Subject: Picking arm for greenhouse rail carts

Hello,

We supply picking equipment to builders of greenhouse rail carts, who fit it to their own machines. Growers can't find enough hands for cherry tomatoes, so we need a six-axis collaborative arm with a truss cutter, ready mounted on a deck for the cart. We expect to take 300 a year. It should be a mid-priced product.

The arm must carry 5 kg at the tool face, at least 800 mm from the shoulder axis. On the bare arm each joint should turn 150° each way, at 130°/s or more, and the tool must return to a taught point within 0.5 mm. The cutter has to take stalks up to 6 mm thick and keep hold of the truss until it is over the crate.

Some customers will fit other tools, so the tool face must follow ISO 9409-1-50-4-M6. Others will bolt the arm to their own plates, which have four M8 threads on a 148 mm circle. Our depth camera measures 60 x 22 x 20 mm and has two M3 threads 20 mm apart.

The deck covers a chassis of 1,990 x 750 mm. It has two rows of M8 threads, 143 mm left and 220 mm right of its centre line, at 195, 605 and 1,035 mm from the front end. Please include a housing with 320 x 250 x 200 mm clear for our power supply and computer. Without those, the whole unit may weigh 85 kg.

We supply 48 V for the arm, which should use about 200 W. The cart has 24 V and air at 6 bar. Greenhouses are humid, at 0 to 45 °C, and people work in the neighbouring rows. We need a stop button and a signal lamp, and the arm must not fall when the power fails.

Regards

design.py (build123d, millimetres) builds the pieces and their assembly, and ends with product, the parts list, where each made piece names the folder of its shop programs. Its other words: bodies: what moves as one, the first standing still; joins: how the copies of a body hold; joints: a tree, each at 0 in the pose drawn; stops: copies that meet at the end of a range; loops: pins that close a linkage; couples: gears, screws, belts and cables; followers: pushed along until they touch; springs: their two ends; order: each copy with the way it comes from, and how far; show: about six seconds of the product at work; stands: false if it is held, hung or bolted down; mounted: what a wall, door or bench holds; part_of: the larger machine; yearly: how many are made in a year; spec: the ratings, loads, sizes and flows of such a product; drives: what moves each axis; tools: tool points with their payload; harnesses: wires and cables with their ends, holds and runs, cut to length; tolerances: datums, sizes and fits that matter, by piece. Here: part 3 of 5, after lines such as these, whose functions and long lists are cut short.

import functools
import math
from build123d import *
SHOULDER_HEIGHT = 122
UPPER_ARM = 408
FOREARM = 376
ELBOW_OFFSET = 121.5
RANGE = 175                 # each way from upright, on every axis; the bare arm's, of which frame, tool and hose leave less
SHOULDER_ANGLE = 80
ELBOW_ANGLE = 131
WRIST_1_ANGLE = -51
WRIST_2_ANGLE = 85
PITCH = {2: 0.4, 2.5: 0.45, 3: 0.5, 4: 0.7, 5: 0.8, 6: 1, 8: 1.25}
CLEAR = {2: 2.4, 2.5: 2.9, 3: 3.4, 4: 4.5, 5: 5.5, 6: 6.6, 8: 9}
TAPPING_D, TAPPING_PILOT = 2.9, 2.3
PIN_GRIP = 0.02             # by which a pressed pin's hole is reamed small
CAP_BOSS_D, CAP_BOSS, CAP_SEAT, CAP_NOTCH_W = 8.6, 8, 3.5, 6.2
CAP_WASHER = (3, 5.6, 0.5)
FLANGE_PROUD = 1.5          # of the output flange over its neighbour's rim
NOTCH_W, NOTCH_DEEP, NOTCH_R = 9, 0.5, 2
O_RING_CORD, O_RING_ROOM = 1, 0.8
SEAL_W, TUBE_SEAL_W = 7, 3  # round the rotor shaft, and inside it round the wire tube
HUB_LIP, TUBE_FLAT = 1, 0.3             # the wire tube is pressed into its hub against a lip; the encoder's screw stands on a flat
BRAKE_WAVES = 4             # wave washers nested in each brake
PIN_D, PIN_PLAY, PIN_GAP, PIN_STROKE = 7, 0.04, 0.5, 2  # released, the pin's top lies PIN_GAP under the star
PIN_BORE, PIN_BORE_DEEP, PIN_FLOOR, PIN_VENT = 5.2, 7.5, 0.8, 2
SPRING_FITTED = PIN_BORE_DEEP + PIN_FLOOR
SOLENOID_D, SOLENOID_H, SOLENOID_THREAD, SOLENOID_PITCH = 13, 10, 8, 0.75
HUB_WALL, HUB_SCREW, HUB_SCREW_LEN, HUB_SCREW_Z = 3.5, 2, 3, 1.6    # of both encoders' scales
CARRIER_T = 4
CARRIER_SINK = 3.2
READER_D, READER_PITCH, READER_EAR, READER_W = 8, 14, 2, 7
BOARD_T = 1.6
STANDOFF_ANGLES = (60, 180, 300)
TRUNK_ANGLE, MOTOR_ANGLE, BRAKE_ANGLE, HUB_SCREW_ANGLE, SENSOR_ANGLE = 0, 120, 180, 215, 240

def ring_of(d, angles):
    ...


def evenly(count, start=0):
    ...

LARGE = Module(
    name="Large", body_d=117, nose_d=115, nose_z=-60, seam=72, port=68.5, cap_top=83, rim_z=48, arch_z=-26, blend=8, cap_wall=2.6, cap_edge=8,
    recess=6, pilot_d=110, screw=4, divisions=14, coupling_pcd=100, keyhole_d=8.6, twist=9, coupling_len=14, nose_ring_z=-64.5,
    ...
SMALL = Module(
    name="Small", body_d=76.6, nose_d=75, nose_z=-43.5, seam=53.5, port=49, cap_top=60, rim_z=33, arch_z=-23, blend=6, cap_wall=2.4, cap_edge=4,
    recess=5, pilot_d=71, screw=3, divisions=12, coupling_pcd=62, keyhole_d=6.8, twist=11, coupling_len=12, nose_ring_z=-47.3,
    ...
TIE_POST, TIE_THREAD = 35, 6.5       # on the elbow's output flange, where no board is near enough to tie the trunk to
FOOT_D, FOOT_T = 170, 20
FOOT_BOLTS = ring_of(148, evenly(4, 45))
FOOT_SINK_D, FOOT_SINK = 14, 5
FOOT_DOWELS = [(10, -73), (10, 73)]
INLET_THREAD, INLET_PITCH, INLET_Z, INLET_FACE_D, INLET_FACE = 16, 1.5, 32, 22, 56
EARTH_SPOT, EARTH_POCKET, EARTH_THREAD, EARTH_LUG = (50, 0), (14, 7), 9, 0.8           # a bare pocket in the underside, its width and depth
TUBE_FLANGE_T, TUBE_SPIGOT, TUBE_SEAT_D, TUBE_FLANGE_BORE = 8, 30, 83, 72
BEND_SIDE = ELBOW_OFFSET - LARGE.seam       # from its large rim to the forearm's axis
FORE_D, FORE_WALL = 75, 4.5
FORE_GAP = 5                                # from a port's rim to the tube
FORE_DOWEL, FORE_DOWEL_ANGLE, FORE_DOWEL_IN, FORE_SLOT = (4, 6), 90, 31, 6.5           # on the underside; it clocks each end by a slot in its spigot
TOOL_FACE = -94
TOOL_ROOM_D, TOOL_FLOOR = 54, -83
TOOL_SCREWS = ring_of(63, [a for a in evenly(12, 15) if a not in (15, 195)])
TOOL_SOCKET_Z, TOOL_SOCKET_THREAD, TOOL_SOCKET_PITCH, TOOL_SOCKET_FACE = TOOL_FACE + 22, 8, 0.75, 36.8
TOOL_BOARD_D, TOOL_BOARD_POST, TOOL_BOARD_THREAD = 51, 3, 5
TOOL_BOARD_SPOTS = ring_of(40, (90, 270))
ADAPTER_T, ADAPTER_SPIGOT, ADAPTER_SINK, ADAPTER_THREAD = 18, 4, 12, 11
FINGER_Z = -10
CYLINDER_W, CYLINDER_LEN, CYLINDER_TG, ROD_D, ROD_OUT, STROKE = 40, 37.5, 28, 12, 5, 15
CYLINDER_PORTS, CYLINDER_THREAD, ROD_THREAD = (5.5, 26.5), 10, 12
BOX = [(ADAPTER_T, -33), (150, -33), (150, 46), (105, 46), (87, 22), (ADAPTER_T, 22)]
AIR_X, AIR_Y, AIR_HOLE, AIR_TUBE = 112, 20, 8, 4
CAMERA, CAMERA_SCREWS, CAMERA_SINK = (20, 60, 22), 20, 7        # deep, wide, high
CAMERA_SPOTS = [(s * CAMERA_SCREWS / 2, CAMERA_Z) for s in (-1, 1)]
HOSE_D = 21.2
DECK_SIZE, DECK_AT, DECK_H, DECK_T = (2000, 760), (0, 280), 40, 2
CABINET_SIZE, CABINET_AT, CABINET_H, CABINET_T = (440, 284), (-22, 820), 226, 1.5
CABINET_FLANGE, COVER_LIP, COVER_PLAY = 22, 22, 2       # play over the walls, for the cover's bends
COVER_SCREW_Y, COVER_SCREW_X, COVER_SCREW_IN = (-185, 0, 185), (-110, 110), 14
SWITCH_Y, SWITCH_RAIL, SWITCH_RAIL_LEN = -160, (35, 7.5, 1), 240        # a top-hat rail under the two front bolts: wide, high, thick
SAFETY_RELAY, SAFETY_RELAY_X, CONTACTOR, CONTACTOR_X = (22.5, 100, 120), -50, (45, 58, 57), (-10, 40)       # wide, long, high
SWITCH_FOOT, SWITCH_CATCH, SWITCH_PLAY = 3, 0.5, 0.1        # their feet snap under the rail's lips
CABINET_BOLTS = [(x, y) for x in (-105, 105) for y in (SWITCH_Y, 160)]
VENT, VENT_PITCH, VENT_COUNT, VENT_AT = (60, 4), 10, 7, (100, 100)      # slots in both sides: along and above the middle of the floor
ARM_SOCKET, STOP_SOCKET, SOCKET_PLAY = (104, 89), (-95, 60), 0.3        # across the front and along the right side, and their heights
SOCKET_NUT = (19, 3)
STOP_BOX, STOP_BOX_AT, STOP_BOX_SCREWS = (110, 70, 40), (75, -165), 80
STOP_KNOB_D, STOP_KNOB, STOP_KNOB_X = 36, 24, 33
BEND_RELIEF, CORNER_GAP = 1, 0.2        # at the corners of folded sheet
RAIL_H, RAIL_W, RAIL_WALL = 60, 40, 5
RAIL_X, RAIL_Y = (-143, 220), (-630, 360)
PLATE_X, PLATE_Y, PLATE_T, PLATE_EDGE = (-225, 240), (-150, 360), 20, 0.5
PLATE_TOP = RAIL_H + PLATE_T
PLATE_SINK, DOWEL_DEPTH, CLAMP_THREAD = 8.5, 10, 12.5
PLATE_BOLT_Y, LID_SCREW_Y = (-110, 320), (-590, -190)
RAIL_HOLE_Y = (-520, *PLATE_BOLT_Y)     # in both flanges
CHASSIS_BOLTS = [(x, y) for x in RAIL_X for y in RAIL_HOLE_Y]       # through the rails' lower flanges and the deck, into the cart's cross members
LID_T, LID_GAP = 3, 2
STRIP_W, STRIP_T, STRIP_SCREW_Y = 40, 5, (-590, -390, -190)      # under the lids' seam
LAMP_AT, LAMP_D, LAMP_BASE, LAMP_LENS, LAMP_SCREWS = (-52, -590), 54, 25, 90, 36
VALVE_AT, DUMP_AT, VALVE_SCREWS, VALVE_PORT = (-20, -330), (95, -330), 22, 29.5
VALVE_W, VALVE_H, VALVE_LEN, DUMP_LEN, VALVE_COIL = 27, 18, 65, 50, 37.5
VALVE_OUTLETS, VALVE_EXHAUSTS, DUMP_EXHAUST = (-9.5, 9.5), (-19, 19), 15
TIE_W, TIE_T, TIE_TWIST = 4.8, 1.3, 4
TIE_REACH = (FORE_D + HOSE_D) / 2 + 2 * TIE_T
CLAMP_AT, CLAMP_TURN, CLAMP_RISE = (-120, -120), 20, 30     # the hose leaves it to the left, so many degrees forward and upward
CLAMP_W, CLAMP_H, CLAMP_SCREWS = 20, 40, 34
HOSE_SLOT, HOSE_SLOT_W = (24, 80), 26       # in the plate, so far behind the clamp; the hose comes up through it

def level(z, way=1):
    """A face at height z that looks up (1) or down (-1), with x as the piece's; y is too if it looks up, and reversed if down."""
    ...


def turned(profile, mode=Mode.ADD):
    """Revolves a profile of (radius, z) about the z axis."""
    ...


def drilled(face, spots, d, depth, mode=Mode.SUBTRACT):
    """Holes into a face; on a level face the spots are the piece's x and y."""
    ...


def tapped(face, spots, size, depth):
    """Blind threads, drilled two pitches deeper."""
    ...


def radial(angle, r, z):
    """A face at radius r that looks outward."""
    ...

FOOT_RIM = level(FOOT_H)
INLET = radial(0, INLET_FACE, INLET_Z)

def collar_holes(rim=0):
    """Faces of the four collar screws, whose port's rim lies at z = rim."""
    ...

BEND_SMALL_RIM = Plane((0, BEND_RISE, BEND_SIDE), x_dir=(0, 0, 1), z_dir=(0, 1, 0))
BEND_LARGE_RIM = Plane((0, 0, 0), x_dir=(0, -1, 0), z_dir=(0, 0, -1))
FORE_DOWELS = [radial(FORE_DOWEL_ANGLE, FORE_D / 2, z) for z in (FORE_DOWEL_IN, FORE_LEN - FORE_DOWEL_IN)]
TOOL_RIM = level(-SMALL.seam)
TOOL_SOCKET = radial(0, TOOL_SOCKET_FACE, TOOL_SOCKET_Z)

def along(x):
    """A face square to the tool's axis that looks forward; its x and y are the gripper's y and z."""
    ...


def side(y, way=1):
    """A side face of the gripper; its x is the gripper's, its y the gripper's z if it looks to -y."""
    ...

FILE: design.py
def make_depth_camera():
    deep, wide, high = CAMERA
    with BuildPart() as camera:
        with BuildSketch(along(0)):
            RectangleRounded(wide, high, 5)
        extrude(amount=deep)
        fillet(camera.edges().group_by(Axis.X)[-1], 2)
        drilled(along(deep), [(y, 0) for y in (-20, -7, 7, 20)], 8, 1)
        drilled(along(4), [(y, 0) for y, z in CAMERA_SPOTS], 3, 4)
    return camera.part


# ================================================================ deck and cabinet
class Tray:
    """A sheet whose four walls are bent up (1) or down (-1) from its outer face at z = 0, on a radius of its thickness. The walls at ±y lap over the edges of those at ±x."""

    def __init__(self, size, highs, thick, way):
        self.size, self.highs, self.thick, self.way = size, highs, thick, way
        self.reach = (size[1] - 2 * (thick + CORNER_GAP), size[0])      # the walls' lengths
        self.neck = [across - 2 * (2 * thick + BEND_RELIEF) for across in size[::-1]]       # and their bends'
        self.floor = []         # holes as x, y, width and height
        self.walls = []         # holes as the wall's heading, the place along it, the height from z = 0, width and height

    def bend(self):
        t = self.thick
        for k, (span, high) in enumerate(zip(self.size, self.highs)):
            face = Plane((0, 0, 0), x_dir=(1 - k, k, 0), z_dir=(k * self.way, (k - 1) * self.way, 0))
            with BuildSketch(face) as section:
                with Locations((0, high)):
                    RectangleRounded(span, 2 * high, 2 * t)
                    RectangleRounded(span - 2 * t, 2 * (high - t), t, mode=Mode.SUBTRACT)
                Rectangle(span, high, align=(Align.CENTER, Align.MIN), mode=Mode.INTERSECT)
            extrude(section.sketch, self.neck[k] / 2, both=True)
            with BuildSketch(face) as walls:
                with Locations((0, high)), GridLocations(span - t, 0, 2, 1):
                    Rectangle(t, high - 2 * t - BEND_RELIEF, align=(Align.CENTER, Align.MAX))
            extrude(walls.sketch, self.reach[k] / 2, both=True)
        faces = [(level(self.way * t / 2), *hole) for hole in self.floor]
        faces += [(radial(heading, (self.size[heading // 90 % 2] - t) / 2, 0), at, self.way * z, wide, high) for heading, at, z, wide, high in self.walls]
        for face, x, y, wide, high in faces:
            with BuildSketch(face) as hole:
                with Locations((x, y)):
                    SlotOverall(wide, high) if wide > high else Circle(wide / 2)
            extrude(hole.sketch, t, both=True, mode=Mode.SUBTRACT)


def round_holes(spots, d):
    return [(*at, d, d) for at in spots]


# The deck lies between the rails and the cart's chassis, under the cart's bolts; the chassis and its wheels are left out.
DECK_SHEET = Tray(DECK_SIZE[::-1], (DECK_H, DECK_H), DECK_T, -1)
DECK_SHEET.floor = round_holes([(x - DECK_AT[0], y - DECK_AT[1]) for x, y in CHASSIS_BOLTS], CLEAR[8])
DECK_SHEET.floor += round_holes([(x + CABINET_AT[0] - DECK_AT[0], y + CABINET_AT[1] - DECK_AT[1]) for x, y in CABINET_BOLTS], CLEAR[5])
# The cabinet's base is its floor, front and back; the cover is its top and sides, and lies a quarter turn round.
COVER_DEPTH, COVER_WIDTH = CABINET_SIZE
BASE_SHEET = Tray((COVER_WIDTH - 2 * CABINET_T, COVER_DEPTH - 2 * CABINET_T), (CABINET_FLANGE, CABINET_H - CABINET_T - COVER_PLAY), CABINET_T, 1)
COVER_SHEET = Tray(CABINET_SIZE, (COVER_LIP, CABINET_H - COVER_PLAY), CABINET_T, -1)
COVER_SCREWS = [(heading, y, COVER_SCREW_IN) for heading in (0, 180) for y in COVER_SCREW_Y] + [(heading, x, CABINET_H - COVER_SCREW_IN) for heading in (90, 270) for x in COVER_SCREW_X]
STOP_BOX_SPOTS = [(STOP_BOX_AT[0] + s * STOP_BOX_SCREWS / 2, STOP_BOX_AT[1]) for s in (-1, 1)]
BASE_SHEET.floor = round_holes(CABINET_BOLTS, CLEAR[5])
BASE_SHEET.walls = round_holes(COVER_SCREWS, TAPPING_PILOT) + round_holes([(270, *ARM_SOCKET)], INLET_THREAD + SOCKET_PLAY)
COVER_SHEET.floor = round_holes([(y, -x) for x, y in STOP_BOX_SPOTS], CLEAR[4])
COVER_SHEET.walls = [((heading - 90) % 360, at, CABINET_H - z, wide, high) for heading, at, z, wide, high in (
    *round_holes(COVER_SCREWS, CLEAR[3]), *round_holes([(0, *STOP_SOCKET)], INLET_THREAD + SOCKET_PLAY),
    *[(heading, s * VENT_AT[0], VENT_AT[1] + k * VENT_PITCH, *VENT) for heading, s in ((0, 1), (180, -1)) for k in range(VENT_COUNT)])]


def make_deck():
    with BuildPart() as deck:
        DECK_SHEET.bend()
    return deck.part


def make_cabinet_base():
    with BuildPart() as base:
        BASE_SHEET.bend()
    return base.part


def make_cabinet_cover():
    with BuildPart() as cover:
        COVER_SHEET.bend()
    return cover.part


def make_stop_socket():
    """M12 receptacle, A-coded."""
    with BuildPart() as part:
        turned([(0, -12), (INLET_THREAD / 2, -12), (INLET_THREAD / 2, 0), (10, 0), (10, 4), (6, 4), (6, 15, 0.5), (4.2, 15), (4.2, 6), (0, 6)])
        drilled(level(13), ring_of(5, evenly(4, 45)), 1, 7, Mode.ADD)
    return part.part


def make_socket_nut():
    across, high = SOCKET_NUT
    with BuildPart() as nut:
        with BuildSketch():
            RegularPolygon(across / 2, 6, major_radius=False)
            Circle(INLET_THREAD / 2, mode=Mode.SUBTRACT)
        extrude(amount=high)
    return nut.part


def make_switch_rail():
    wide, high, thick = SWITCH_RAIL
    lip, web = wide / 2, wide / 2 - 4
    half = [(web, 0), (web, high - thick), (lip, high - thick), (lip, high), (web - thick, high), (web - thick, thick)]
    with BuildPart() as rail:
        with BuildSketch(along(-SWITCH_RAIL_LEN / 2)):
            Polygon(*half, *[(-y, z) for y, z in half[::-1]], align=None)
        extrude(amount=SWITCH_RAIL_LEN)
        drilled(level(thick), [(x, 0) for x, y in CABINET_BOLTS if y == SWITCH_Y], CLEAR[5], thick)
    return rail.part


def switchgear(wide, long, high):
    """Clips on to the rail, whose top is z = 0; its terminals lie on the steps."""
    inner, under = SWITCH_RAIL[0] / 2 + SWITCH_PLAY, -SWITCH_RAIL[2] - SWITCH_PLAY
    nib = inner - SWITCH_PLAY - SWITCH_CATCH
    foot = [(inner, -SWITCH_FOOT), (inner + SWITCH_FOOT, -SWITCH_FOOT), (inner + SWITCH_FOOT, 1), (inner, 1), (inner, under), (nib, under), (nib, under - 0.9)]
    with BuildPart() as unit:
        for share, top in ((1, 0.7 * high), (0.6, high)):
            Box(wide, share * long, top, align=(Align.CENTER, Align.CENTER, Align.MIN))
        with BuildSketch(along(-wide / 2)):
            Polygon(*foot, align=None)
            Polygon(*[(-y, z) for y, z in foot[::-1]], align=None)
        extrude(amount=wide)
    return unit.part


def make_stop_box():
    with BuildPart() as box:
        with BuildSketch():
            RectangleRounded(*STOP_BOX[:2], 8)
        extrude(amount=STOP_BOX[2])
        fillet(box.edges().group_by(Axis.Z)[-1], 5)
        drilled(level(0, -1), [(s * STOP_BOX_SCREWS / 2, 0) for s in (-1, 1)], 4, 8)
    return box.part


def make_stop_knob():
    with BuildPart() as knob:
        turned([(0, 0), (12, 0), (12, STOP_KNOB / 2), (STOP_KNOB_D / 2, STOP_KNOB / 2), (STOP_KNOB_D / 2, STOP_KNOB), (0, STOP_KNOB)])
        fillet(knob.edges().filter_by(GeomType.CIRCLE).sort_by(Axis.Z)[-1], 7)
    return knob.part


# ================================================================ mounting frame
PLATE_BOLTS = [(x, y) for x in RAIL_X for y in PLATE_BOLT_Y]
LID_SCREWS = [(x, y) for x in RAIL_X for y in LID_SCREW_Y]
LID_SEAM, LID_Y = sum(RAIL_X) / 2, (RAIL_Y[0], PLATE_Y[0] - LID_GAP)
STRIP_SCREWS = [(LID_SEAM + s * STRIP_W / 4, y) for s in (-1, 1) for y in STRIP_SCREW_Y]
CLAMP_PLACE, CLAMP_BORE = Pos(*CLAMP_AT) * Rot(0, 0, CLAMP_TURN), Rot(0, CLAMP_RISE, 0)
CLAMP_SPOTS = [tuple((CLAMP_PLACE * Pos(0, s * CLAMP_SCREWS / 2)).position)[:2] for s in (-1, 1)]
LAMP_SPOTS = [(LAMP_AT[0] + x, LAMP_AT[1] + y) for x, y in ring_of(LAMP_SCREWS, evenly(3))]
VALVE_SPOTS = [(x, y + s * VALVE_SCREWS / 2) for x, y in (VALVE_AT, DUMP_AT) for s in (-1, 1)]
FOOT_TURN = 180
RAIL_SECTION = [(-RAIL_W / 2, 0), (RAIL_W / 2, 0), (RAIL_W / 2, RAIL_H), (-RAIL_W / 2, RAIL_H), (-RAIL_W / 2, RAIL_H - RAIL_WALL), (RAIL_W / 2 - RAIL_WALL, RAIL_H - RAIL_WALL), (RAIL_W / 2 - RAIL_WALL, RAIL_WALL), (-RAIL_W / 2, RAIL_WALL)]


def make_rail():
    with BuildPart() as rail:
        with BuildSketch(side(RAIL_Y[1], -1)):
            Polygon(*RAIL_SECTION, align=None)
        extrude(amount=RAIL_Y[1] - RAIL_Y[0])
        for flange in (level(RAIL_H), level(0, -1)):        # alike, so that the right rail is the left one turned over
            drilled(flange, [(0, y) for y in RAIL_HOLE_Y], CLEAR[8], RAIL_WALL)
            drilled(flange, [(0, y) for y in LID_SCREW_Y], 4, RAIL_WALL)
    return rail.part


def hose_slot():
    with BuildSketch() as slot:
        with Locations(CLAMP_PLACE * Pos(sum(HOSE_SLOT) / 2, 0)):
            SlotCenterToCenter(HOSE_SLOT[1] - HOSE_SLOT[0], HOSE_SLOT_W)
    return slot.sketch


def make_mounting_plate():
    top = level(PLATE_T)
    with BuildPart() as plate:
        with Locations((PLATE_X[0], PLATE_Y[0])):
            Box(PLATE_X[1] - PLATE_X[0], PLATE_Y[1] - PLATE_Y[0], PLATE_T, align=Align.MIN)
        extrude(hose_slot(), PLATE_T, mode=Mode.SUBTRACT)
        chamfer(plate.edges().filter_by(Plane.XY), PLATE_EDGE)
        drilled(top, FOOT_BOLTS, 8, PLATE_T)
        drilled(top, [(-x, -y) for x, y in FOOT_DOWELS], 6 - PIN_GRIP, DOWEL_DEPTH)
        drilled(top, [(-x, -y) for x, y in FOOT_DOWELS], 5.8, DOWEL_DEPTH + 0.5)
        drilled(top, PLATE_BOLTS, CLEAR[8], PLATE_T)
        drilled(top, PLATE_BOLTS, FOOT_SINK_D, PLATE_SINK)
        tapped(top, CLAMP_SPOTS, 4, CLAMP_THREAD)
    return plate.part


def lid_outline(hand):
    """The left (-1) or right (1) sheet; the left one carries lamp and air valve, the right one the dump valve."""
    wide = (RAIL_X[1] - RAIL_X[0] + RAIL_W - LID_GAP) / 2
    with BuildSketch() as lid:
        with Locations((LID_SEAM + hand * (wide + LID_GAP) / 2, sum(LID_Y) / 2)):
            RectangleRounded(wide, LID_Y[1] - LID_Y[0], 4)
        for spots, d in ((LID_SCREWS + STRIP_SCREWS + LAMP_SPOTS, CLEAR[4]), (VALVE_SPOTS, CLEAR[3]), ([LAMP_AT], 14)):
            with Locations(*spots):
                Circle(d / 2, mode=Mode.SUBTRACT)
    return lid.sketch


def make_left_lid():
    with BuildPart() as lid:
        extrude(lid_outline(-1), LID_T)
    return lid.part


def make_right_lid():
    with BuildPart() as lid:
        extrude(lid_outline(1), LID_T)
    return lid.part


def make_lid_strip():
    with BuildPart() as strip:
        with Locations((LID_SEAM, LID_Y[0], 0)):
            Box(STRIP_W, LID_Y[1] - LID_Y[0], STRIP_T, align=(Align.CENTER, Align.MIN, Align.MAX))
        drilled(level(0), STRIP_SCREWS, 4, STRIP_T)
    return strip.part


def make_lamp_base():
    with BuildPart() as base:
        turned([(0, 0), (LAMP_D / 2 - 4, 0), (LAMP_D / 2, LAMP_BASE), (0, LAMP_BASE)])
        drilled(level(0, -1), ring_of(LAMP_SCREWS, evenly(3)), 4, 9)
    return base.part


def make_lamp_lens():
    with BuildPart() as lens:
        with Locations((0, 0, LAMP_BASE)):
            Cylinder(LAMP_D / 2, LAMP_LENS, align=(Align.CENTER, Align.CENTER, Align.MIN))
        fillet(lens.edges().sort_by(Axis.Z)[-1], 7)
    return lens.part


def solenoid_valve(length, outlets, exhausts):
    """Hangs under z = 0; outlets toward -x, supply and exhausts toward +x, coil toward -y."""
    with BuildPart() as valve:
        Box(VALVE_W, length, VALVE_H, align=(Align.CENTER, Align.CENTER, Align.MAX))
        with Locations((0, -length / 2, -1)):
            Box(VALVE_W - 1, VALVE_COIL, VALVE_H, align=(Align.CENTER, Align.MAX, Align.MAX))
        drilled(along(-VALVE_W / 2), [(y, -VALVE_H / 2) for y in outlets], 11, VALVE_PORT - VALVE_W / 2, Mode.ADD)
        drilled(along(VALVE_PORT), [(0, -VALVE_H / 2)], 11, VALVE_PORT - VALVE_W / 2, Mode.ADD)
        drilled(along(VALVE_W / 2), [(y, -VALVE_H / 2) for y in exhausts], 5, 5)
        drilled(level(0), [(0, s * VALVE_SCREWS / 2) for s in (-1, 1)], 3, 7)
    return valve.part

def make_air_valve():
    return solenoid_valve(VALVE_LEN, VALVE_OUTLETS, VALVE_EXHAUSTS)


def make_dump_valve():
    return solenoid_valve(DUMP_LEN, [0], [DUMP_EXHAUST])


def make_exhaust_throttle():
    with BuildPart() as throttle:
        turned([(0, -4), (2.5, -4), (2.5, 0), (3.8, 0), (3.8, 12), (1.5, 12), (1.5, 16), (3, 16), (3, 19, 0.4), (0, 19)])
        with BuildSketch():
            RegularPolygon(4, 6, major_radius=False)
        extrude(amount=4)
    return throttle.part


def make_hose_clamp():
    """One of two like halves, which part along the slanted hose and shut to its thickness."""
    with BuildPart() as clamp:
        with BuildSketch(along(-CLAMP_W / 2)):
            RectangleRounded(CLAMP_SCREWS + 12, CLAMP_H, 2)
        extrude(amount=CLAMP_W)
        drilled(Plane(CLAMP_BORE * along(CLAMP_W).location), [(0, 0)], HOSE_D, 2 * CLAMP_W)
        chamfer(clamp.edges().filter_by(GeomType.ELLIPSE), 1)
        drilled(level(CLAMP_H / 2), [(0, s * CLAMP_SCREWS / 2) for s in (-1, 1)], CLEAR[4], CLAMP_H)
        split(bisect_by=Plane(CLAMP_BORE), keep=Keep.TOP)
    return clamp.part


def make_hose_tie():
    """Round the forearm and, crossed over, round the hose."""
    with BuildPart() as tie:
        for loop, d in ((Plane.XY, FORE_D), (Plane((TIE_REACH, 0, 0)).rotated((TIE_TWIST, 0, 0)), HOSE_D)):
            with BuildSketch(loop):
                Circle(d / 2 + TIE_T + 0.2)
                Circle(d / 2, mode=Mode.SUBTRACT)
            extrude(amount=TIE_W / 2, both=True)
        with Locations(loop.location * Pos(HOSE_D / 2 + 0.5, 0)):
            Box(5, 7, 7.5, align=(Align.MIN, Align.CENTER, Align.CENTER))
    return tie.part


# ================================================================ where the axes lie
def frame(origin, port, cap):
    return Location(Plane(origin, x_dir=port, z_dir=cap))


def way(place, *direction):
    return [round(v, 6) for v in (place * Pos(*direction)).position - place.position]


def spot(place, *point):
    return [round(v, 3) for v in (place * Pos(*point)).position]


DECK = Pos(0, 0, DECK_H)
CABINET = DECK * Pos(*CABINET_AT, 0)
STOP = CABINET * Pos(*STOP_BOX_AT, CABINET_H)
CABINET_SOCKETS = [CABINET * radial(heading, r, z).location * Pos(at, 0) for heading, r, (at, z) in ((270, COVER_DEPTH / 2 - CABINET_T, ARM_SOCKET), (0, COVER_WIDTH / 2, STOP_SOCKET))]
FOOT = DECK * Pos(0, 0, PLATE_TOP) * Rot(0, 0, FOOT_TURN)
CLAMP = DECK * CLAMP_PLACE * Pos(0, 0, PLATE_TOP + CLAMP_H / 2)
SHOULDER = DECK * Pos(0, 0, PLATE_TOP + SHOULDER_HEIGHT)
UPPER = SHOULDER * Pos(0, LARGE.port + LARGE.seam, 0) * Rot(0, -SHOULDER_ANGLE, 0)
FORE = UPPER * Pos(0, -ELBOW_OFFSET, UPPER_ARM) * Rot(0, ELBOW_ANGLE, 0)
WRIST_1 = FORE * Pos(0, SMALL.port + SMALL.seam, FOREARM) * Rot(0, WRIST_1_ANGLE, 0)
WRIST_2 = WRIST_1 * Pos(0, 0, SMALL.port + SMALL.seam) * Rot(0, 0, -WRIST_2_ANGLE)
HOUSINGS = [SHOULDER * frame((0, 0, 0), (0, 1, 0), (0, 0, 1)), UPPER * frame((0, 0, 0), (0, 0, 1), (0, 1, 0)), UPPER * frame((0, 0, UPPER_ARM), (0, 0, -1), (0, 1, 0)),
            FORE * frame((0, 0, FOREARM), (0, 0, -1), (0, -1, 0)), WRIST_1 * frame((0, 0, 0), (0, -1, 0), (0, 0, -1)), WRIST_2 * frame((0, 0, 0), (0, 0, -1), (0, -1, 0))]
MODULES = [LARGE] * 3 + [SMALL] * 3
PORTS = [place * m.port_plane.location for place, m in zip(HOUSINGS, MODULES)]
BEND = FORE * frame((0, BEND_SIDE, 0), (1, 0, 0), (0, -1, 0))
TOOL_END = HOUSINGS[5] * Rot(0, 0, 180)
SEATS = [FOOT * FOOT_RIM.location, PORTS[0], BEND * BEND_LARGE_RIM.location, PORTS[4], PORTS[5], TOOL_END * TOOL_RIM.location]      # the rim that each output flange sits in
OUTPUTS = [seat * Pos(0, 0, m.seam) for seat, m in zip(SEATS, MODULES)]
TOOL = TOOL_END * frame((0, 0, TOOL_FACE), (0, 0, -1), (1, 0, 0))
LINKS = ["base", "shoulder", "upper arm", "forearm", "wrist 1", "wrist 2", "tool"]
HOUSING_LINK = [LINKS[k] for k in (1, 2, 2, 3, 4, 5)]
OUTPUT_LINK = [LINKS[k] for k in (0, 1, 3, 4, 5, 6)]
ORANGE, BLACK, BLUE = "#f08a1c paint", "#25262a plastic", "#1f62d0 plastic"
ANODISED = "#25262a anodised aluminium"
AL, HARD_AL, CAST_AL = "aluminium 6061-T6", "aluminium 7075-T6", "aluminium A356"

# ================================================================ the list of pieces, and their copies
pieces, places, joins = {}, {}, []
bodies = {link: [] for link in LINKS}


def made(name, material, finish, **more):
    pieces[name] = {"folder": name.lower().replace(" ", "_"), "material": material, "finish": finish, **more}
    return name


def bought(name, kind, **more):
    pieces[name] = {"bought": kind, **more}
    return name


def thread(male, d, start, end, pitch=None):
    return {"male": male, "d": d, "pitch": pitch or PITCH[d], "from": list(start), "to": list(end)}


def fit(name, body, *at):
    """Adds copies of a piece to a body, and gives their names."""
    first = len(places.setdefault(name, []))
    places[name] += at
    copies = [f"{name}-{first + k + 1}" for k in range(len(at))]
    bodies.setdefault(body, []).extend(copies)
    return copies


def on(place, spots, z, down=False):
    return [place * Pos(x, y, z) * Rot(180 * down, 0, 0) for x, y in spots]


def put(copies, coming=None, travel=30):
    return {"put": copies, "from": coming, "travel": travel} if coming else {"put": copies}


def group(name, steps, coming=None, travel=30):
    return [{"group": name, "steps": steps}, put(["@" + name], coming, travel)]


def join(a, b, how):
    joins.extend([x, b[0], how] for x in a)


def post_piece(name, length):
    return bought(name, f"male-female hexagon standoff M3 x {length} + 6, 5.5 across flats, brass", material="brass", finish="nickel", grams=round(0.22 * length, 1),
                  threads=[thread(True, 3, (0, 0, -0.75), (0, 0, -6)), thread(False, 3, (0, 0, length), (0, 0, length - 6))])


def coupling_screws(m, rim, body):
    name = bought(f"{m.name} coupling screw, thread lock", f"ISO4017 M{m.screw}x{m.coupling_len}", finish="blackened steel")
    return put(fit(name, body, *on(rim, m.coupling, FLANGE_PROUD)), way(rim, 0, 0, 1), 20)


def coupled(name, steps, m, rim, sign):
    """A bayonet: sign is 1 if the keyholes come to the screws, -1 if the screws come to the keyholes."""
    # The screws stand a turn loose for the twist, and a spanner then tightens them through the open seam
    return [{"group": name, "steps": steps},
            {"put": ["@" + name], "turn": {"at": spot(rim, 0, 0, 0), "axis": way(rim, 0, 0, 1), "angle": -sign * m.twist}, "from": way(rim, 0, 0, sign), "travel": 30}]


def locating_screw(m, rim, body):
    at = rim * radial(0, m.pilot_d / 2 - NOTCH_DEEP, -m.recess / 2).location
    return put(fit(bought("Locating screw, thread lock", "ISO4762 M2.5x4", finish="blackened steel"), body, at), way(at, 0, 0, 1), 12)


def seam_closed(*rings):
    return [{"put": ring, "in_place": "opened"} for ring in rings]


def joint_module(k):
    """Fits joint k; gives the steps that build it aside, and those that close it once it is coupled and wired."""
    m, at, out, fixed, driven = MODULES[k], HOUSINGS[k], OUTPUTS[k], HOUSING_LINK[k], OUTPUT_LINK[k]
    size, label, large = m.name, f"J{k + 1}", m is LARGE
    spinning, slipping, latch, pushing = f"{label} rotor", f"{label} brake star", f"{label} brake pin", f"{label} brake plunger"
    back, front = way(at, 0, 0, 1), way(at, 0, 0, -1)
    gear = f"strain wave reducer, hollow hat set {m.gear}"
    motor = f"frameless torque motor {m.motor}"
    roller = f"bolted crossed roller bearing {m.pitch_d + 2.4:.0f} x {m.roller_d} x {m.roller_w}, sealed, seat {m.spline_d} H6 for the spline, tilting moment {258 if large else 74} N m"
    ball = f"BEARING {m.bearing_name}"
    thin_ball = "thin-section ball bearing {} ZZ, {} x {} x {}".format(m.tail_bearing_name, *m.tail_bearing)
    solenoid = "tubular push solenoid 13 x 10, stroke 2, 48 ohm, 2.4 N on a 48 V pulse of 50 ms, held at 1.5 W"
    counter = f"reflective incremental encoder, disc {m.disc_d}, 2500 lines, 5 V"
    absolute = f"magnetic absolute encoder, ring {m.ring_d}, 17 bit, SPI, 5 V"
    steel = dict(material="alloy steel", finish="bright steel")

    def hub_screw(bore, z, body, place, flat=0):
        """The thread in an encoder scale's hub, and the step that puts its screw."""
        tip = place * radial(0, bore / 2 - flat + HUB_SCREW_LEN, z + HUB_SCREW_Z).location
        step = put(fit(bought("Encoder set screw, thread lock", f"ISO4026 M{HUB_SCREW}x{HUB_SCREW_LEN}"), body, tip), way(tip, 0, 0, 1), 6)
        return [thread(False, HUB_SCREW, (bore / 2 + HUB_WALL, 0, z + HUB_SCREW_Z), (bore / 2, 0, z + HUB_SCREW_Z))], step

    def ball_bearing(z):
        inner = fit(bought(f"{size} rotor bearing inner ring", ball), spinning, at * Pos(0, 0, z))
        outer = fit(bought(f"{size} rotor bearing outer ring", ball), fixed, at * Pos(0, 0, z))
        join(inner, shaft, "press")
        return inner + outer

    # motor and shaft
    cup = fit(made(f"{size} motor cup", AL, "aluminium"), fixed, at)
    coil = fit(bought(f"{size} motor stator", motor, material="laminated silicon steel", finish="copper", grams=345 if large else 114), fixed, at)
    magnets = fit(bought(f"{size} motor rotor", motor, material="steel ring with neodymium magnets", finish="nickel", grams=140 if large else 49), spinning, at)
    nose_d, nose_pitch, _ = m.nose_thread
    shaft = fit(made(f"{size} rotor shaft", "alloy steel 42CrMo4", "bright steel", threads=[thread(True, nose_d, (0, 0, m.nose_end), (0, 0, m.thread_end), nose_pitch)]), spinning, at)
    bore, d, thick, high = m.preload
    preload = fit(bought(f"{size} bearing wave washer", f"wave spring washer for bearing {m.bearing_name}, {d} x {bore} x {thick}, free height {3.3 if large else 1.9}, {60 if large else 30} N at {high}", material="spring steel", finish="bright steel",
                         grams=0.9 if large else 0.3, flexible=True), fixed, at * Pos(0, 0, m.rear_bearing_z + m.bearing[2]))
    flange = fit(made(f"{size} front flange", "steel C45", "bright steel"), fixed, at)
    seal = fit(bought(f"{size} shaft seal", f"rotary shaft seal {m.bearing[0]} x {m.seal_d} x 7, type A, nbr", material="rubber", finish="black rubber", grams=10 if large else 5.5), fixed, at * Pos(0, 0, m.seal_z))
    rear_bearing, front_bearing = ball_bearing(m.rear_bearing_z), ball_bearing(m.front_bearing_z)
    join(coil, cup, "glue"), join(magnets, shaft, "glue"), join(seal, flange, "press")
    join(front_bearing[1:], flange, "glue"), join(rear_bearing[1:], cup, "glue")      # cured under the wave washer's preload; they take the wave generator's thrust
    # Both bearings go on to the shaft first, by their inner rings.
    core = [put(cup), put(coil, front, 50), put(preload, front, 55),
            *group(f"{label} rotor", [put(shaft), put(magnets, back, 55), put(rear_bearing, back, 35), put(front_bearing, front, 35)], front, 80),
            *group(f"{label} front flange", [put(flange), put(seal, front, 15)], front, 50)]

    # Brake. The star slips between two greased shims at 1.6 (large) or 0.22 N m (small): 196 or 22 N m at the joint, which needs 120 or 10.5 to hold
    # and whose gear bears 395 or 70 in an emergency. The nested wave washers are squeezed by 1.7 or 1.1; the lowest shim is chosen at the torque test, for 10% either way.
    clip = bought(f"{size} circlip", f"shaft circlip DIN 471 {m.bearing[0]} x {m.clip_t}, groove {m.groove_d}", material="spring steel", finish="blackened spring steel", grams=1.8 if large else 0.7, flexible=True)
    clips = fit(clip, spinning, *[at * Pos(0, 0, z) for z in m.clip_z])
    bore, d, thick, high = m.brake_wave
    wave = fit(bought(f"{size} brake wave washer", f"wave spring washer {m.bearing[0]} x {d} x {thick}, 3 waves, {m.brake_spring} at {high}", material="spring steel", finish="bright steel",
                      grams=1.45 if large else 0.25, flexible=True), spinning, *[at * Pos(0, 0, m.wave_z + n * thick) for n in range(BRAKE_WAVES)])
    star = fit(made(f"{size} brake star", "steel C45", "blackened steel"), slipping, at * Pos(0, 0, m.star_z))
    shims = fit(bought(f"{size} brake shim", f"shim ring DIN 988 {m.bearing[0]} x {m.shim_d} x 0.5", material="spring steel", finish="bright steel", grams=1.8 if large else 0.7),
                spinning, *[at * Pos(0, 0, z) for z in m.shim_z])
    # At full speed a gap of the star stays open for 3.7 or 3.0 ms. In that time the spring lifts pin and plunger, 4 or 3 g, by 2.6 or 2.4: more than the 1.5 of full engagement.
    pin_axis, solenoid_at = at * Pos(*m.pin_spot, 0), at * Pos(*m.solenoid_spot, m.carrier_top)
    spring = fit(made("Brake spring", "spring steel", "steel"), fixed, pin_axis * Pos(0, 0, m.pin_floor))
    pin = fit(made(f"{size} brake pin", "tool steel O1", "bright steel"), latch, pin_axis * Pos(0, 0, m.pin_floor + PIN_FLOOR))
    disc_thread, disc_screw = hub_screw(m.shaft_end_d, m.disc_z, spinning, at)
    disc = fit(bought(f"{size} rotor encoder disc", counter, material="aluminium", finish="chrome", grams=5 if large else 2.5, threads=disc_thread), spinning, at)
    core += [*[put(piece, back, 20) for piece in (clips[:1], shims[:1], *[[washer] for washer in wave], shims[1:2], star, shims[2:], clips[1:], spring, pin, disc)], disc_screw]

    # housing, gear and output
    shell = fit(made(f"{size} housing", CAST_AL, ORANGE), fixed, at)
    hat = fit(bought(f"{size} flexspline", gear, **steel, grams=135 if large else 38), fixed, at)
    spline = fit(bought(f"{size} circular spline", gear, **steel, grams=185 if large else 42), driven, out)
    rings = fit(bought(f"{size} crossed roller outer ring", roller, **steel, grams=420 if large else 152), fixed, at)
    rings += fit(bought(f"{size} crossed roller inner ring", roller, **steel, grams=390 if large else 128,
                        threads=[thread(False, m.screw, (x, y, m.inner_z), (x, y, m.inner_z + m.roller_w - 4)) for x, y in m.output_spots]), driven, out)
    nose = fit(made(f"{size} nose ring", AL, ANODISED), fixed, at)
    nose_cord = fit(bought(f"{size} nose O-ring", f"ORING {m.land_d}x{O_RING_CORD}"), fixed, at * Pos(0, 0, m.nose_z - O_RING_ROOM / 2))
    cam = fit(bought(f"{size} wave generator", gear, **steel, grams=170 if large else 34), spinning, at)
    nut = fit(made(f"{size} generator nut", "steel C45", "bright steel", threads=[thread(False, nose_d, (0, 0, m.nut_z), (0, 0, m.cam_z + TUBE_SEAL_W), nose_pitch)]), spinning, at)
    inner_seal = fit(bought(f"{size} tube seal", f"rotary shaft seal {m.tube_d} x {m.tube_seal_d} x {TUBE_SEAL_W}, type G, nbr", material="rubber", finish="black rubber", grams=1.3 if large else 0.6),
                     spinning, at * Pos(0, 0, m.cam_z))
    join(inner_seal, nut, "press"), join(nut, shaft, "glue")        # thread lock, which also seals the thread
    gear_screws = fit(bought(f"{size} gear screw, thread lock", f"ISO4762 M{m.screw}x{m.gear_len}", finish="blackened steel"), fixed, *on(at, m.gear_spots, m.gear_head_z, True))
    cord = fit(bought(f"{size} O-ring", f"ORING {m.o_ring}x{O_RING_CORD}"), driven, out * Pos(0, 0, m.spline_z - O_RING_ROOM / 2))
    output = fit(made(f"{size} output flange", HARD_AL, ANODISED), driven, out)
    output_screws = fit(bought(f"{size} output screw, thread lock", f"ISO4762 M{m.screw}x{m.output_len}", finish="blackened steel"), driven, *on(out, m.output_spots, m.flange_face + m.output_sink, True))
    hub = fit(made(f"{size} tube hub", AL, "aluminium"), driven, out)
    at_flat = at * Rot(0, 0, HUB_SCREW_ANGLE)
    tube = fit(made(f"{size} wire tube", "stainless steel 420", "ground steel"), driven, at_flat)
    hub_screws = fit(bought(f"{size} hub screw, thread lock", f"ISO10642 M{m.hub_screw}x{m.hub_len}", finish="stainless steel"), driven, *on(out, m.hub_spots, m.flange_face, True))
    bushes = fit(made(f"{size} wire bush", "PTFE", "white plastic"), driven, *on(out, [(0, 0)], m.mouth_z, True), *on(out, [(0, 0)], m.tube_z[1]))
    join(tube, hub, "press"), join(bushes[:1], hub, "snap"), join(bushes[1:], tube, "snap")
    # The gear goes together as its maker asks: the circular spline is meshed with the flexspline while that is still round, and the wave generator
    # is then turned in from the open end. Its nut is tightened with the shaft held by its tail.
    steps = [put(shell), *group(f"{label} core", core, front, 100), put(hat, front, 50), put(rings, front, 40), *group(f"{label} nose ring", [put(nose), put(nose_cord, back, 10)], front, 15),
             put(gear_screws, front, 55), put(spline, front, 20), put(cam, front, 25), *group(f"{label} generator nut", [put(nut), put(inner_seal, front, 10)], front, 15),
             put(cord, front, 10), put(output, front, 20), put(output_screws, front, 30),
             *group(f"{label} wire tube", [put(hub), put(tube, back, 20), put(bushes[:1], front, 10)], front, 150), put(hub_screws, front, 12)]
    if driven == "forearm":
        steps.append(put(fit(post_piece("Tie post", TIE_POST), driven, *on(out, m.tie_spots, m.flange_face, True)), front, 12))

    # carrier with brake solenoid and encoder readers; drive board
    plate = fit(made(f"{size} carrier", AL, "aluminium"), fixed, at)
    tail = [fit(bought(f"{size} tail bearing {ring} ring", thin_ball, material="bearing steel", finish="bright steel", grams=grams), body, at * Pos(0, 0, m.tail_bearing_z))[0]
            for ring, body, grams in (("inner", driven, 1.1 if large else 0.6), ("outer", fixed, 2.2 if large else 1.3))]
    # The pulse of 48 W drives 990 ampere-turns through the coil's 11 mm2 of copper: 2.4 N across the open 2 mm, against 1.35 N of spring and weight.
    # With the gap shut, 1.5 W hold 6 N against 1.9.
    magnet = fit(bought("Brake solenoid body", solenoid, material="nickel-plated steel", finish="nickel", grams=9,
                        threads=[thread(True, SOLENOID_THREAD, (0, 0, 0), (0, 0, -CARRIER_T), SOLENOID_PITCH)]), fixed, solenoid_at)
    plunger = fit(bought("Brake solenoid plunger", solenoid, material="nickel-plated steel", finish="steel", grams=1.4), pushing, solenoid_at)
    readers = fit(bought("Rotor encoder reader", "reflective incremental encoder read head, A B Z, 5 V, 30 mA", material="pa6", finish="black plastic", grams=1.5), fixed, at * m.rotor_reader)
    readers += fit(bought("Output encoder reader", "magnetic absolute encoder read head, 17 bit, SPI, 5 V, 60 mA", material="pa6", finish="black plastic", grams=2), fixed, at * m.output_reader)
    reader_screws = fit(bought("Reader screw", "ISO4762 M2x5"), fixed, *on(at, m.reader_spots, m.carrier_top + READER_EAR))
    ring_thread, ring_screw = hub_screw(m.tube_d, m.ring_z, driven, at_flat, TUBE_FLAT)
    scale_ring = fit(bought(f"{size} output encoder ring", absolute, material="stainless steel", finish="black magnetic rim on steel", grams=18 if large else 9, threads=ring_thread), driven, at_flat)
    board = fit(made(f"{size} drive board", "FR4", "green"), fixed, at * Pos(0, 0, m.board_z))
    join(tail[1:], plate, "glue")       # it cures where the tube has put it
    steps += [*group(f"{label} carrier", [put(plate), put(magnet + plunger, back, 20)], back, 70),
              put(fit(bought("Carrier screw, thread lock", "ISO4762 M3x20"), fixed, *on(at, m.carrier_spots, m.carrier_top - CARRIER_SINK)), back, 45),
              put(tail, back, 35), put(readers[:1], back, 40), put(reader_screws[:2], back, 40), put(scale_ring, back, 35), ring_screw, put(readers[1:], back, 40), put(reader_screws[2:], back, 40), put(bushes[1:], back, 15),
              put(fit(post_piece(f"{size} board post", m.post), fixed, *on(at, m.post_spots, m.carrier_top)), back, 40), put(board, back, 30),
              put(fit(bought("Board screw", "ISO7380 M3x6"), fixed, *on(at, m.post_spots, m.board_z + BOARD_T)), back, 15),
              put(fit(post_piece(f"{size} cap standoff", m.standoff), fixed, *[at * Rot(0, 0, a) * Pos(m.standoff_pcd / 2, 0, m.carrier_top) for a in STANDOFF_ANGLES]), back, 40)]

    slider = fit(made(f"{size} sliding ring", "PTFE", "black plastic", flexible=True), driven, out)
    band = fit(made(f"{size} band", "rubber EPDM", "black rubber"), driven, out)
    join(slider, output, "press"), join(band, slider, "press")
    gasket = fit(made(f"{size} cap gasket", "foam", "black rubber"), fixed, at * m.rim.location)
    washers = fit(bought("Cap sealing washer", "sealing washer 3 x 5.6 x 0.5, PA6, captive on its screw", material="pa6", finish="black plastic", grams=0.01), fixed, *on(at, m.standoff_spots, m.cap_top - CAP_SEAT))
    closing = [*seam_closed(slider, band), put(gasket, back, 60), put(fit(made(f"{size} cap", "PC-ABS", BLACK), fixed, at), back, 60), put(washers, back, 10),
               put(fit(bought("Cap screw", "ISO4762 M3x10", finish="blackened steel"), fixed, *on(at, m.standoff_spots, m.cap_top - CAP_SEAT + CAP_WASHER[2])), back, 15)]

    outward = 1 if LINKS.index(driven) > LINKS.index(fixed) else -1        # J1 and J2 turn their own housing
    axis = way(at, 0, 0, AXIS_SIGN[k])
    joints.append({"name": label, "type": "hinge", "on": LINKS[k], "moves": LINKS[k + 1], "at": spot(at, 0, 0, -m.seam), "axis": axis, "range": [-RANGE - POSE[k], RANGE - POSE[k]]})
    inner_joints.append({"name": spinning, "type": "hinge", "on": fixed, "moves": spinning, "at": spot(at, 0, 0, 0), "axis": axis})
    inner_joints.append({"name": f"{label} brake slip", "type": "hinge", "on": spinning, "moves": slipping, "at": spot(at, 0, 0, m.star_z), "axis": axis, "holds_by": shims[1:2] + star})
    # Drawn released: the plunger holds the pin down, and without current the spring lifts the pin between the star's arms
    # To release, the drive first rocks the star off the pin. The pin is guided in the motor cup, so the plunger bears none of the braking.
    inner_joints.append({"name": f"{label} brake", "type": "slide", "on": fixed, "moves": pushing, "at": spot(solenoid_at, 0, 0, 0), "axis": back, "range": [0, PIN_STROKE], "holds_by": "load"})
    inner_joints.append({"name": latch, "type": "slide", "on": fixed, "moves": latch, "at": spot(pin_axis, 0, 0, m.cup_top), "axis": back, "range": [0, PIN_STROKE]})
    followers.append({"joint": latch, "between": pin + plunger, "toward": 1})
    stops.extend({"joint": f"{label} brake", "at": end, "between": plunger + magnet} for end in (0, PIN_STROKE))
    springs.append({"copy": spring[0], "from": [fixed, spot(pin_axis, 0, 0, m.pin_floor)], "to": [latch, spot(pin_axis, 0, 0, m.pin_floor + SPRING_FITTED)]})
    couples.append({"follows": spinning, "drive": label, "ratio": outward * m.ratio, "between": cam + (spline if outward > 0 else hat), "unit": True})
    # Rated is the gear's life rating. Stretched out under full payload J2 bears 120 N m: gear, motor, leads and board are sized for a mean of 140.
    drives.append({"joint": label, "by": coil + magnets, "rated": m.rated, "peak": m.peak, "speed": m.speed, "brake": True})
    return steps, closing


POSE = (0, -SHOULDER_ANGLE, ELBOW_ANGLE, WRIST_1_ANGLE, -WRIST_2_ANGLE, 0)
AXIS_SIGN = (1, 1, 1, -1, -1, -1)
joints, inner_joints, stops, springs, couples, followers, drives, loops = [], [], [], [], [], [], [], []
built = [joint_module(k) for k in range(6)]
UP, DOWN = [0, 0, 1], [0, 0, -1]


PANEL_THREAD = dict(material="brass", finish="nickel", threads=[thread(True, INLET_THREAD, (0, 0, 0), (0, 0, -12), INLET_PITCH)])
ARM_CONNECTOR = bought("Base connector", "hybrid circular connector M17, 3 + PE for power at 20 A and 3 screened for data, panel thread M16 x 1.5, with leads, 63 V", grams=35, **PANEL_THREAD)


def cabinet():
    """The controller's housing, with its stop button, safety relay, contactors and sockets. The supply and computer that it holds are left out, and so are the wires inside it"""
    stainless, black = dict(finish="stainless steel"), "#202124 paint"
    nut = bought("Socket nut", "lock nut for panel connectors M16 x 1.5", material="brass", finish="nickel", grams=3, threads=[thread(False, INLET_THREAD, (0, 0, 0), (0, 0, SOCKET_NUT[1]), INLET_PITCH)])
    sockets = (bought("Cabinet connector", pieces[ARM_CONNECTOR]["bought"], grams=35, **PANEL_THREAD),
               bought("Stop socket", "circular connector M12, 4 pins, panel thread M16 x 1.5, with leads, 250 V, 4 A", grams=22, **PANEL_THREAD))
    front, right = ([put(fit(name, "base", at), way(at, 0, 0, 1), 15), put(fit(nut, "base", at * Pos(0, 0, -CABINET_T) * Rot(180, 0, 0)), way(at, 0, 0, -1), 15)] for name, at in zip(sockets, CABINET_SOCKETS))
    stop = "emergency stop button in a box, twist release, two NC contacts, 24 V 3 A, with lead"
    button = fit(bought("Stop button box", stop, material="PC", finish="#77797c plastic", grams=170,
                        threads=[thread(False, 4, (s * STOP_BOX_SCREWS / 2, 0, 0), (s * STOP_BOX_SCREWS / 2, 0, 8)) for s in (-1, 1)]), "base", STOP)
    button += fit(bought("Stop button knob", stop, material="PC", finish="#e8542c plastic", grams=20), "base", STOP * radial(270, STOP_BOX[1] / 2, STOP_BOX[2] / 2).location * Pos(STOP_KNOB_X, 0))
    base = [put(fit(made("Cabinet base", "steel DC01", black), "base", CABINET)), *front]
    cover = [put(fit(made("Cabinet cover", "steel DC01", black), "base", CABINET * Pos(0, 0, CABINET_H) * Rot(0, 0, 90))), *right, put(button, UP),
             put(fit(bought("Stop box screw", "ISO7380 M4x8", **stainless), "base", *on(CABINET, STOP_BOX_SPOTS, CABINET_H - CABINET_T, True)), DOWN, 15)]
    seats = [CABINET * radial(heading, (COVER_WIDTH, COVER_DEPTH)[heading // 90 % 2] / 2, z).location * Pos(at, 0) for heading, at, z in COVER_SCREWS]
    rail = fit(bought("Switch rail", f"top-hat rail EN 60715, 35 x 7.5, cut to {SWITCH_RAIL_LEN} and drilled", material="steel DC01", finish="bright steel", grams=90), "base", CABINET * Pos(0, SWITCH_Y, CABINET_T))
    clipped = lambda x: CABINET * Pos(x, SWITCH_Y, CABINET_T + SWITCH_RAIL[1])
    switches = fit(bought("Safety relay", "safety relay for two-channel stop buttons, 24 V DC, two contacts at once and two delayed by 1 s", material="pa6", finish="light grey plastic", grams=200), "base", clipped(SAFETY_RELAY_X))
    switches += fit(bought("Contactor", "miniature contactor, coil 24 V DC, 20 A at 48 V DC, with mirror contact", material="pa6", finish="black plastic", grams=200), "base", *[clipped(x) for x in CONTACTOR_X])
    join(switches, rail, "snap")
    bolts = [CABINET * Pos(x, y, CABINET_T + SWITCH_RAIL[2] * (y == SWITCH_Y)) for x, y in CABINET_BOLTS]       # the front two hold the rail too
    return [*group("cabinet base", base, UP), put(rail, UP), put(fit(bought("Cabinet bolt", "ISO7380 M5x12", **stainless), "base", *bolts), UP, 20),
            put(fit(bought("Cabinet nut", "ISO7040 M5", **stainless), "base", *on(CABINET, CABINET_BOLTS, -DECK_T, True)), DOWN, 15), put(switches, UP), *group("cabinet cover", cover, UP, CABINET_H + 10),
            *[put(fit(bought("Cover screw", "TAPPING 2.9x9.5", finish="blackened steel"), "base", at), way(at, 0, 0, 1), 15) for at in seats]]


def mounting_frame():
    top = RAIL_H + LID_T
    rails = fit(made("Rail", "aluminium 6063-T6", "aluminium"), "base", DECK * Pos(RAIL_X[0], 0, 0), DECK * Pos(RAIL_X[1], 0, RAIL_H) * Rot(0, 180, 0))
    lamp = "LED signal lamp 54, three colours, M8 socket, 24 V 3 W"
    lamp_copies = fit(bought("Signal lamp base", lamp, material="ABS", finish="light grey plastic", grams=60,
                             threads=[thread(False, 4, (x, y, 0), (x, y, 9)) for x, y in ring_of(LAMP_SCREWS, evenly(3))]), "base", DECK * Pos(*LAMP_AT, top))
    lamp_copies += fit(bought("Signal lamp lens", lamp, material="PC", finish="#2cf0b4 plastic", grams=70), "base", DECK * Pos(*LAMP_AT, top))
    ports = lambda exhausts: [*[thread(False, 3, (0, s * VALVE_SCREWS / 2, 0), (0, s * VALVE_SCREWS / 2, -7)) for s in (-1, 1)],
                              *[thread(False, 5, (VALVE_W / 2, y, -VALVE_H / 2), (VALVE_W / 2 - 5, y, -VALVE_H / 2)) for y in exhausts]]
    valve = bought("Air valve", "pneumatic solenoid valve 5/2, spring return, 24 V DC 3 W, with push-in fittings for 4 mm tube", material="aluminium", finish="aluminium", grams=130, threads=ports(VALVE_EXHAUSTS))
    dump = bought("Dump valve", "pneumatic solenoid valve 3/2, normally closed, 24 V DC 3 W, with push-in fittings for 4 mm tube", material="aluminium", finish="aluminium", grams=110, threads=ports([DUMP_EXHAUST]))
    throttle = bought("Exhaust throttle", "pneumatic exhaust throttle with silencer, M5, needle and lock nut", material="brass", finish="nickel", grams=5, threads=[thread(True, 5, (0, 0, 0), (0, 0, -4))])
    valves = fit(valve, "base", DECK * Pos(*VALVE_AT, RAIL_H)) + fit(dump, "base", DECK * Pos(*DUMP_AT, RAIL_H))
    throttles = fit(throttle, "base", *[DECK * Pos(*VALVE_AT, RAIL_H) * along(VALVE_W / 2).location * Pos(y, -VALVE_H / 2) for y in VALVE_EXHAUSTS])       # they set the fingers' speed
    frame_screw = bought("Lid screw", "ISO7380 M4x8", finish="stainless steel")
    rail_screws = fit(frame_screw, "base", *on(DECK, LID_SCREWS, top))
    sheets = [fit(made(name, "aluminium 5052-H32", "aluminium"), "base", DECK * Pos(0, 0, RAIL_H))[0] for name in ("Left lid", "Right lid")]
    lid = [put(fit(made("Lid strip", "aluminium 6063-T6", ANODISED), "base", DECK * Pos(0, 0, RAIL_H))), put(sheets, UP), put(fit(frame_screw, "base", *on(DECK, STRIP_SCREWS, top)), UP), put(lamp_copies, UP),
           put(fit(bought("Lamp screw", "ISO7380 M4x10", finish="stainless steel"), "base", *on(DECK, LAMP_SPOTS, RAIL_H, True)), DOWN), put(valves, DOWN), put(throttles, [1, 0, 0], 10),
           put(fit(bought("Valve screw", "ISO7380 M3x8", finish="stainless steel"), "base", *on(DECK, VALVE_SPOTS, top)), UP)]
    plate = fit(made("Mounting plate", AL, "#9a9c9e anodised aluminium"), "base", DECK * Pos(0, 0, RAIL_H))
    bolt = bought("Frame bolt, thread lock", "ISO4762 M8x30", finish="stainless steel")
    pins = fit(bought("Foot dowel", "ISO2338 6x20"), "base", *on(FOOT, FOOT_DOWELS, -DOWEL_DEPTH))
    join(pins, plate, "press")
    foot = [put(fit(made("Foot", CAST_AL, "#2a2b2e paint"), "base", FOOT)), put(fit(ARM_CONNECTOR, "base", FOOT * INLET.location), way(FOOT, 1, 0, 0), 45),
            put(fit(bought("Earth screw", "ISO7380 M4x8", finish="stainless steel"), "base", *on(FOOT, [EARTH_SPOT], EARTH_POCKET[1] - EARTH_LUG, True)), DOWN, 20), coupling_screws(LARGE, SEATS[0], "base")]
    chassis_bolts = fit(bought("Chassis bolt", "ISO4762 M8x25", finish="stainless steel"), "base", *on(DECK, CHASSIS_BOLTS, RAIL_WALL))
    slid_in = [{"put": [copy], "path": [[0, 0, 26], [math.copysign(RAIL_W, x), 0, 0]]} for copy, (x, y) in zip(chassis_bolts, CHASSIS_BOLTS)]      # from the channel's open side; the key passes the upper hole
    return [put(rails, UP), *slid_in, put(plate, UP), put(fit(bolt, "base", *on(DECK, PLATE_BOLTS, PLATE_TOP - PLATE_SINK)), UP, 40),
            put(fit(bought("Frame nut", "ISO7040 M8", finish="stainless steel"), "base", *on(DECK, PLATE_BOLTS, RAIL_H - RAIL_WALL, True)), DOWN, 20),
            *group("lid", lid, UP, 40), put(rail_screws, UP), put(pins, UP), *group("foot", foot, UP),
            put(fit(bolt, "base", *on(FOOT, FOOT_BOLTS, FOOT_T - FOOT_SINK)), UP, 40),
            *[put(fit(made("Hose clamp", "PETG", BLACK), "base", CLAMP * Rot(0, turn, 0)), UP) for turn in (180, 0)],
            put(fit(bought("Clamp screw", "ISO4762 M4x50", finish="stainless steel"), "base", *on(DECK, CLAMP_SPOTS, PLATE_TOP + CLAMP_H)), UP, 50)]


def upper_arm():
    link, screws, collars = "upper arm", [], []
    tube = fit(made("Upper tube", AL, ORANGE), link, UPPER * Pos(0, 0, LARGE.port_face + TUBE_FLANGE_T) * Rot(0, 0, 90))
    steps = [put(tube)]
    for port in PORTS[1:3]:
        flange = fit(made("Upper tube flange", AL, "aluminium"), link, port)
        join(flange, tube, "glue")
        steps.append(put(flange, way(port, 0, 0, -1), 40))
        ring = fit(bought("Tube screw, thread lock", "ISO4762 M4x14", finish="blackened steel"), link, *on(port, LARGE.coupling, TUBE_FLANGE_T - LARGE.recess))
        screws.append([{"put": [screw], "path": [way(port, 0, 0, 30), way(port, 0.6 * x, 0.6 * y, 0)]} for screw, (x, y) in zip(ring, LARGE.coupling)])
        for half in (port, port * Rot(0, 0, 180)):
            collars += [put(fit(made("Collar half", "PC-ABS", BLACK), link, half), way(half, 0, 1, 0), 60),
                        put(fit(bought("Collar screw", "ISO7380 M3x12", finish="blackened steel"), link, *[half * face.location for face in collar_holes()[:2]]), way(half, 0, 1, 0), 20)]
    return [*group("upper tube", steps, way(PORTS[1], 0, 0, 1)), *screws[0], *group("J3", built[2][0], way(PORTS[2], 0, 0, -1)), *screws[1], *collars]


def forearm():
    link, small_rim = "forearm", BEND * BEND_SMALL_RIM.location
    bend = [put(fit(made("Elbow bend", CAST_AL, ORANGE), link, BEND)), coupling_screws(LARGE, SEATS[2], link), coupling_screws(SMALL, small_rim, link)]
    at = small_rim * Pos(0, 0, FORE_GAP)
    tube = fit(made("Forearm tube", AL, ORANGE), link, at)
    pins = fit(bought("Forearm dowel", "ISO2338 {}x{}".format(*FORE_DOWEL)), link, *[at * face.offset(-FORE_DOWEL[1] - 0.1).location for face in FORE_DOWELS])
    join(pins, tube, "press")
    steps = [put(tube), put(pins, way(at * FORE_DOWELS[0].location, 0, 0, 1), 10)]
    for rim in (small_rim, PORTS[3]):
        end = fit(made("Forearm end", HARD_AL, ANODISED), link, rim)
        band = fit(made("Forearm band", "rubber EPDM", "black rubber"), link, rim)
        join(end, tube, "glue"), join(band, end, "press")
        steps.append(put(end, way(rim, 0, 0, -1), 40))
    return [*coupled("bend", bend, LARGE, SEATS[2], -1), locating_screw(LARGE, SEATS[2], link), *coupled("forearm tube", steps, SMALL, small_rim, 1), locating_screw(SMALL, small_rim, link)]


def tool_end():
    at, link, back = TOOL_END, "tool", way(TOOL_END, 0, 0, 1)
    board_z, socket_at = TOOL_FLOOR + TOOL_BOARD_POST, TOOL_END * TOOL_SOCKET.location
    socket_kind = "circular connector M8, 8 pins, panel, with leads, 30 V, 1.5 A"
    socket_copies = fit(bought("Tool socket", socket_kind, material="brass", finish="nickel", grams=4, threads=[thread(True, TOOL_SOCKET_THREAD, (0, 0, 0), (0, 0, -7), TOOL_SOCKET_PITCH), thread(True, 8, (0, 0, 2), (0, 0, 9), 1)]), link, socket_at)
    dust_cap = fit(bought("Tool socket cap", "screw cap for circular connector M8", material="aluminium", finish="aluminium", grams=2, threads=[thread(False, 8, (0, 0, 2), (0, 0, 9.5), 1)]), link, socket_at)
    return [put(fit(made("Tool flange", AL, ANODISED), link, at)), put(socket_copies, way(socket_at, 0, 0, 1), 15), put(dust_cap, way(socket_at, 0, 0, 1), 15),
            put(fit(bought("Tool board spacer", "aluminium spacer 5 x 2.7 x 3", material="aluminium", finish="aluminium", grams=0.1), link, *on(at, TOOL_BOARD_SPOTS, TOOL_FLOOR)), back),
            put(fit(made("Tool board", "FR4", "green"), link, at * Pos(0, 0, board_z)), back),
            put(fit(bought("Tool board screw", "ISO4762 M2.5x8"), link, *on(at, TOOL_BOARD_SPOTS, board_z + BOARD_T)), back),
            put(fit(made("Tool ring", AL, ANODISED), link, at), back),
            put(fit(bought("Tool ring screw, thread lock", "ISO10642 M2.5x12", finish="stainless steel"), link, *on(at, TOOL_SCREWS, SMALL.flange_face)), back), coupling_screws(SMALL, SEATS[5], link)]


FINGER_AXIS = TOOL * Pos(0, 0, FINGER_Z)
GROMMETS = [*on(TOOL, [(AIR_X, AIR_Y)], BOX[2][1]), *on(TOOL, [(AIR_X, AIR_Y)], BOX[0][1], True)]
AIR_ELBOWS = [FINGER_AXIS * side(CYLINDER_W / 2).location * Pos(ADAPTER_T + x, 0) * Rot(0, 0, turn) for x, turn in zip(CYLINDER_PORTS, (-40, 5))]
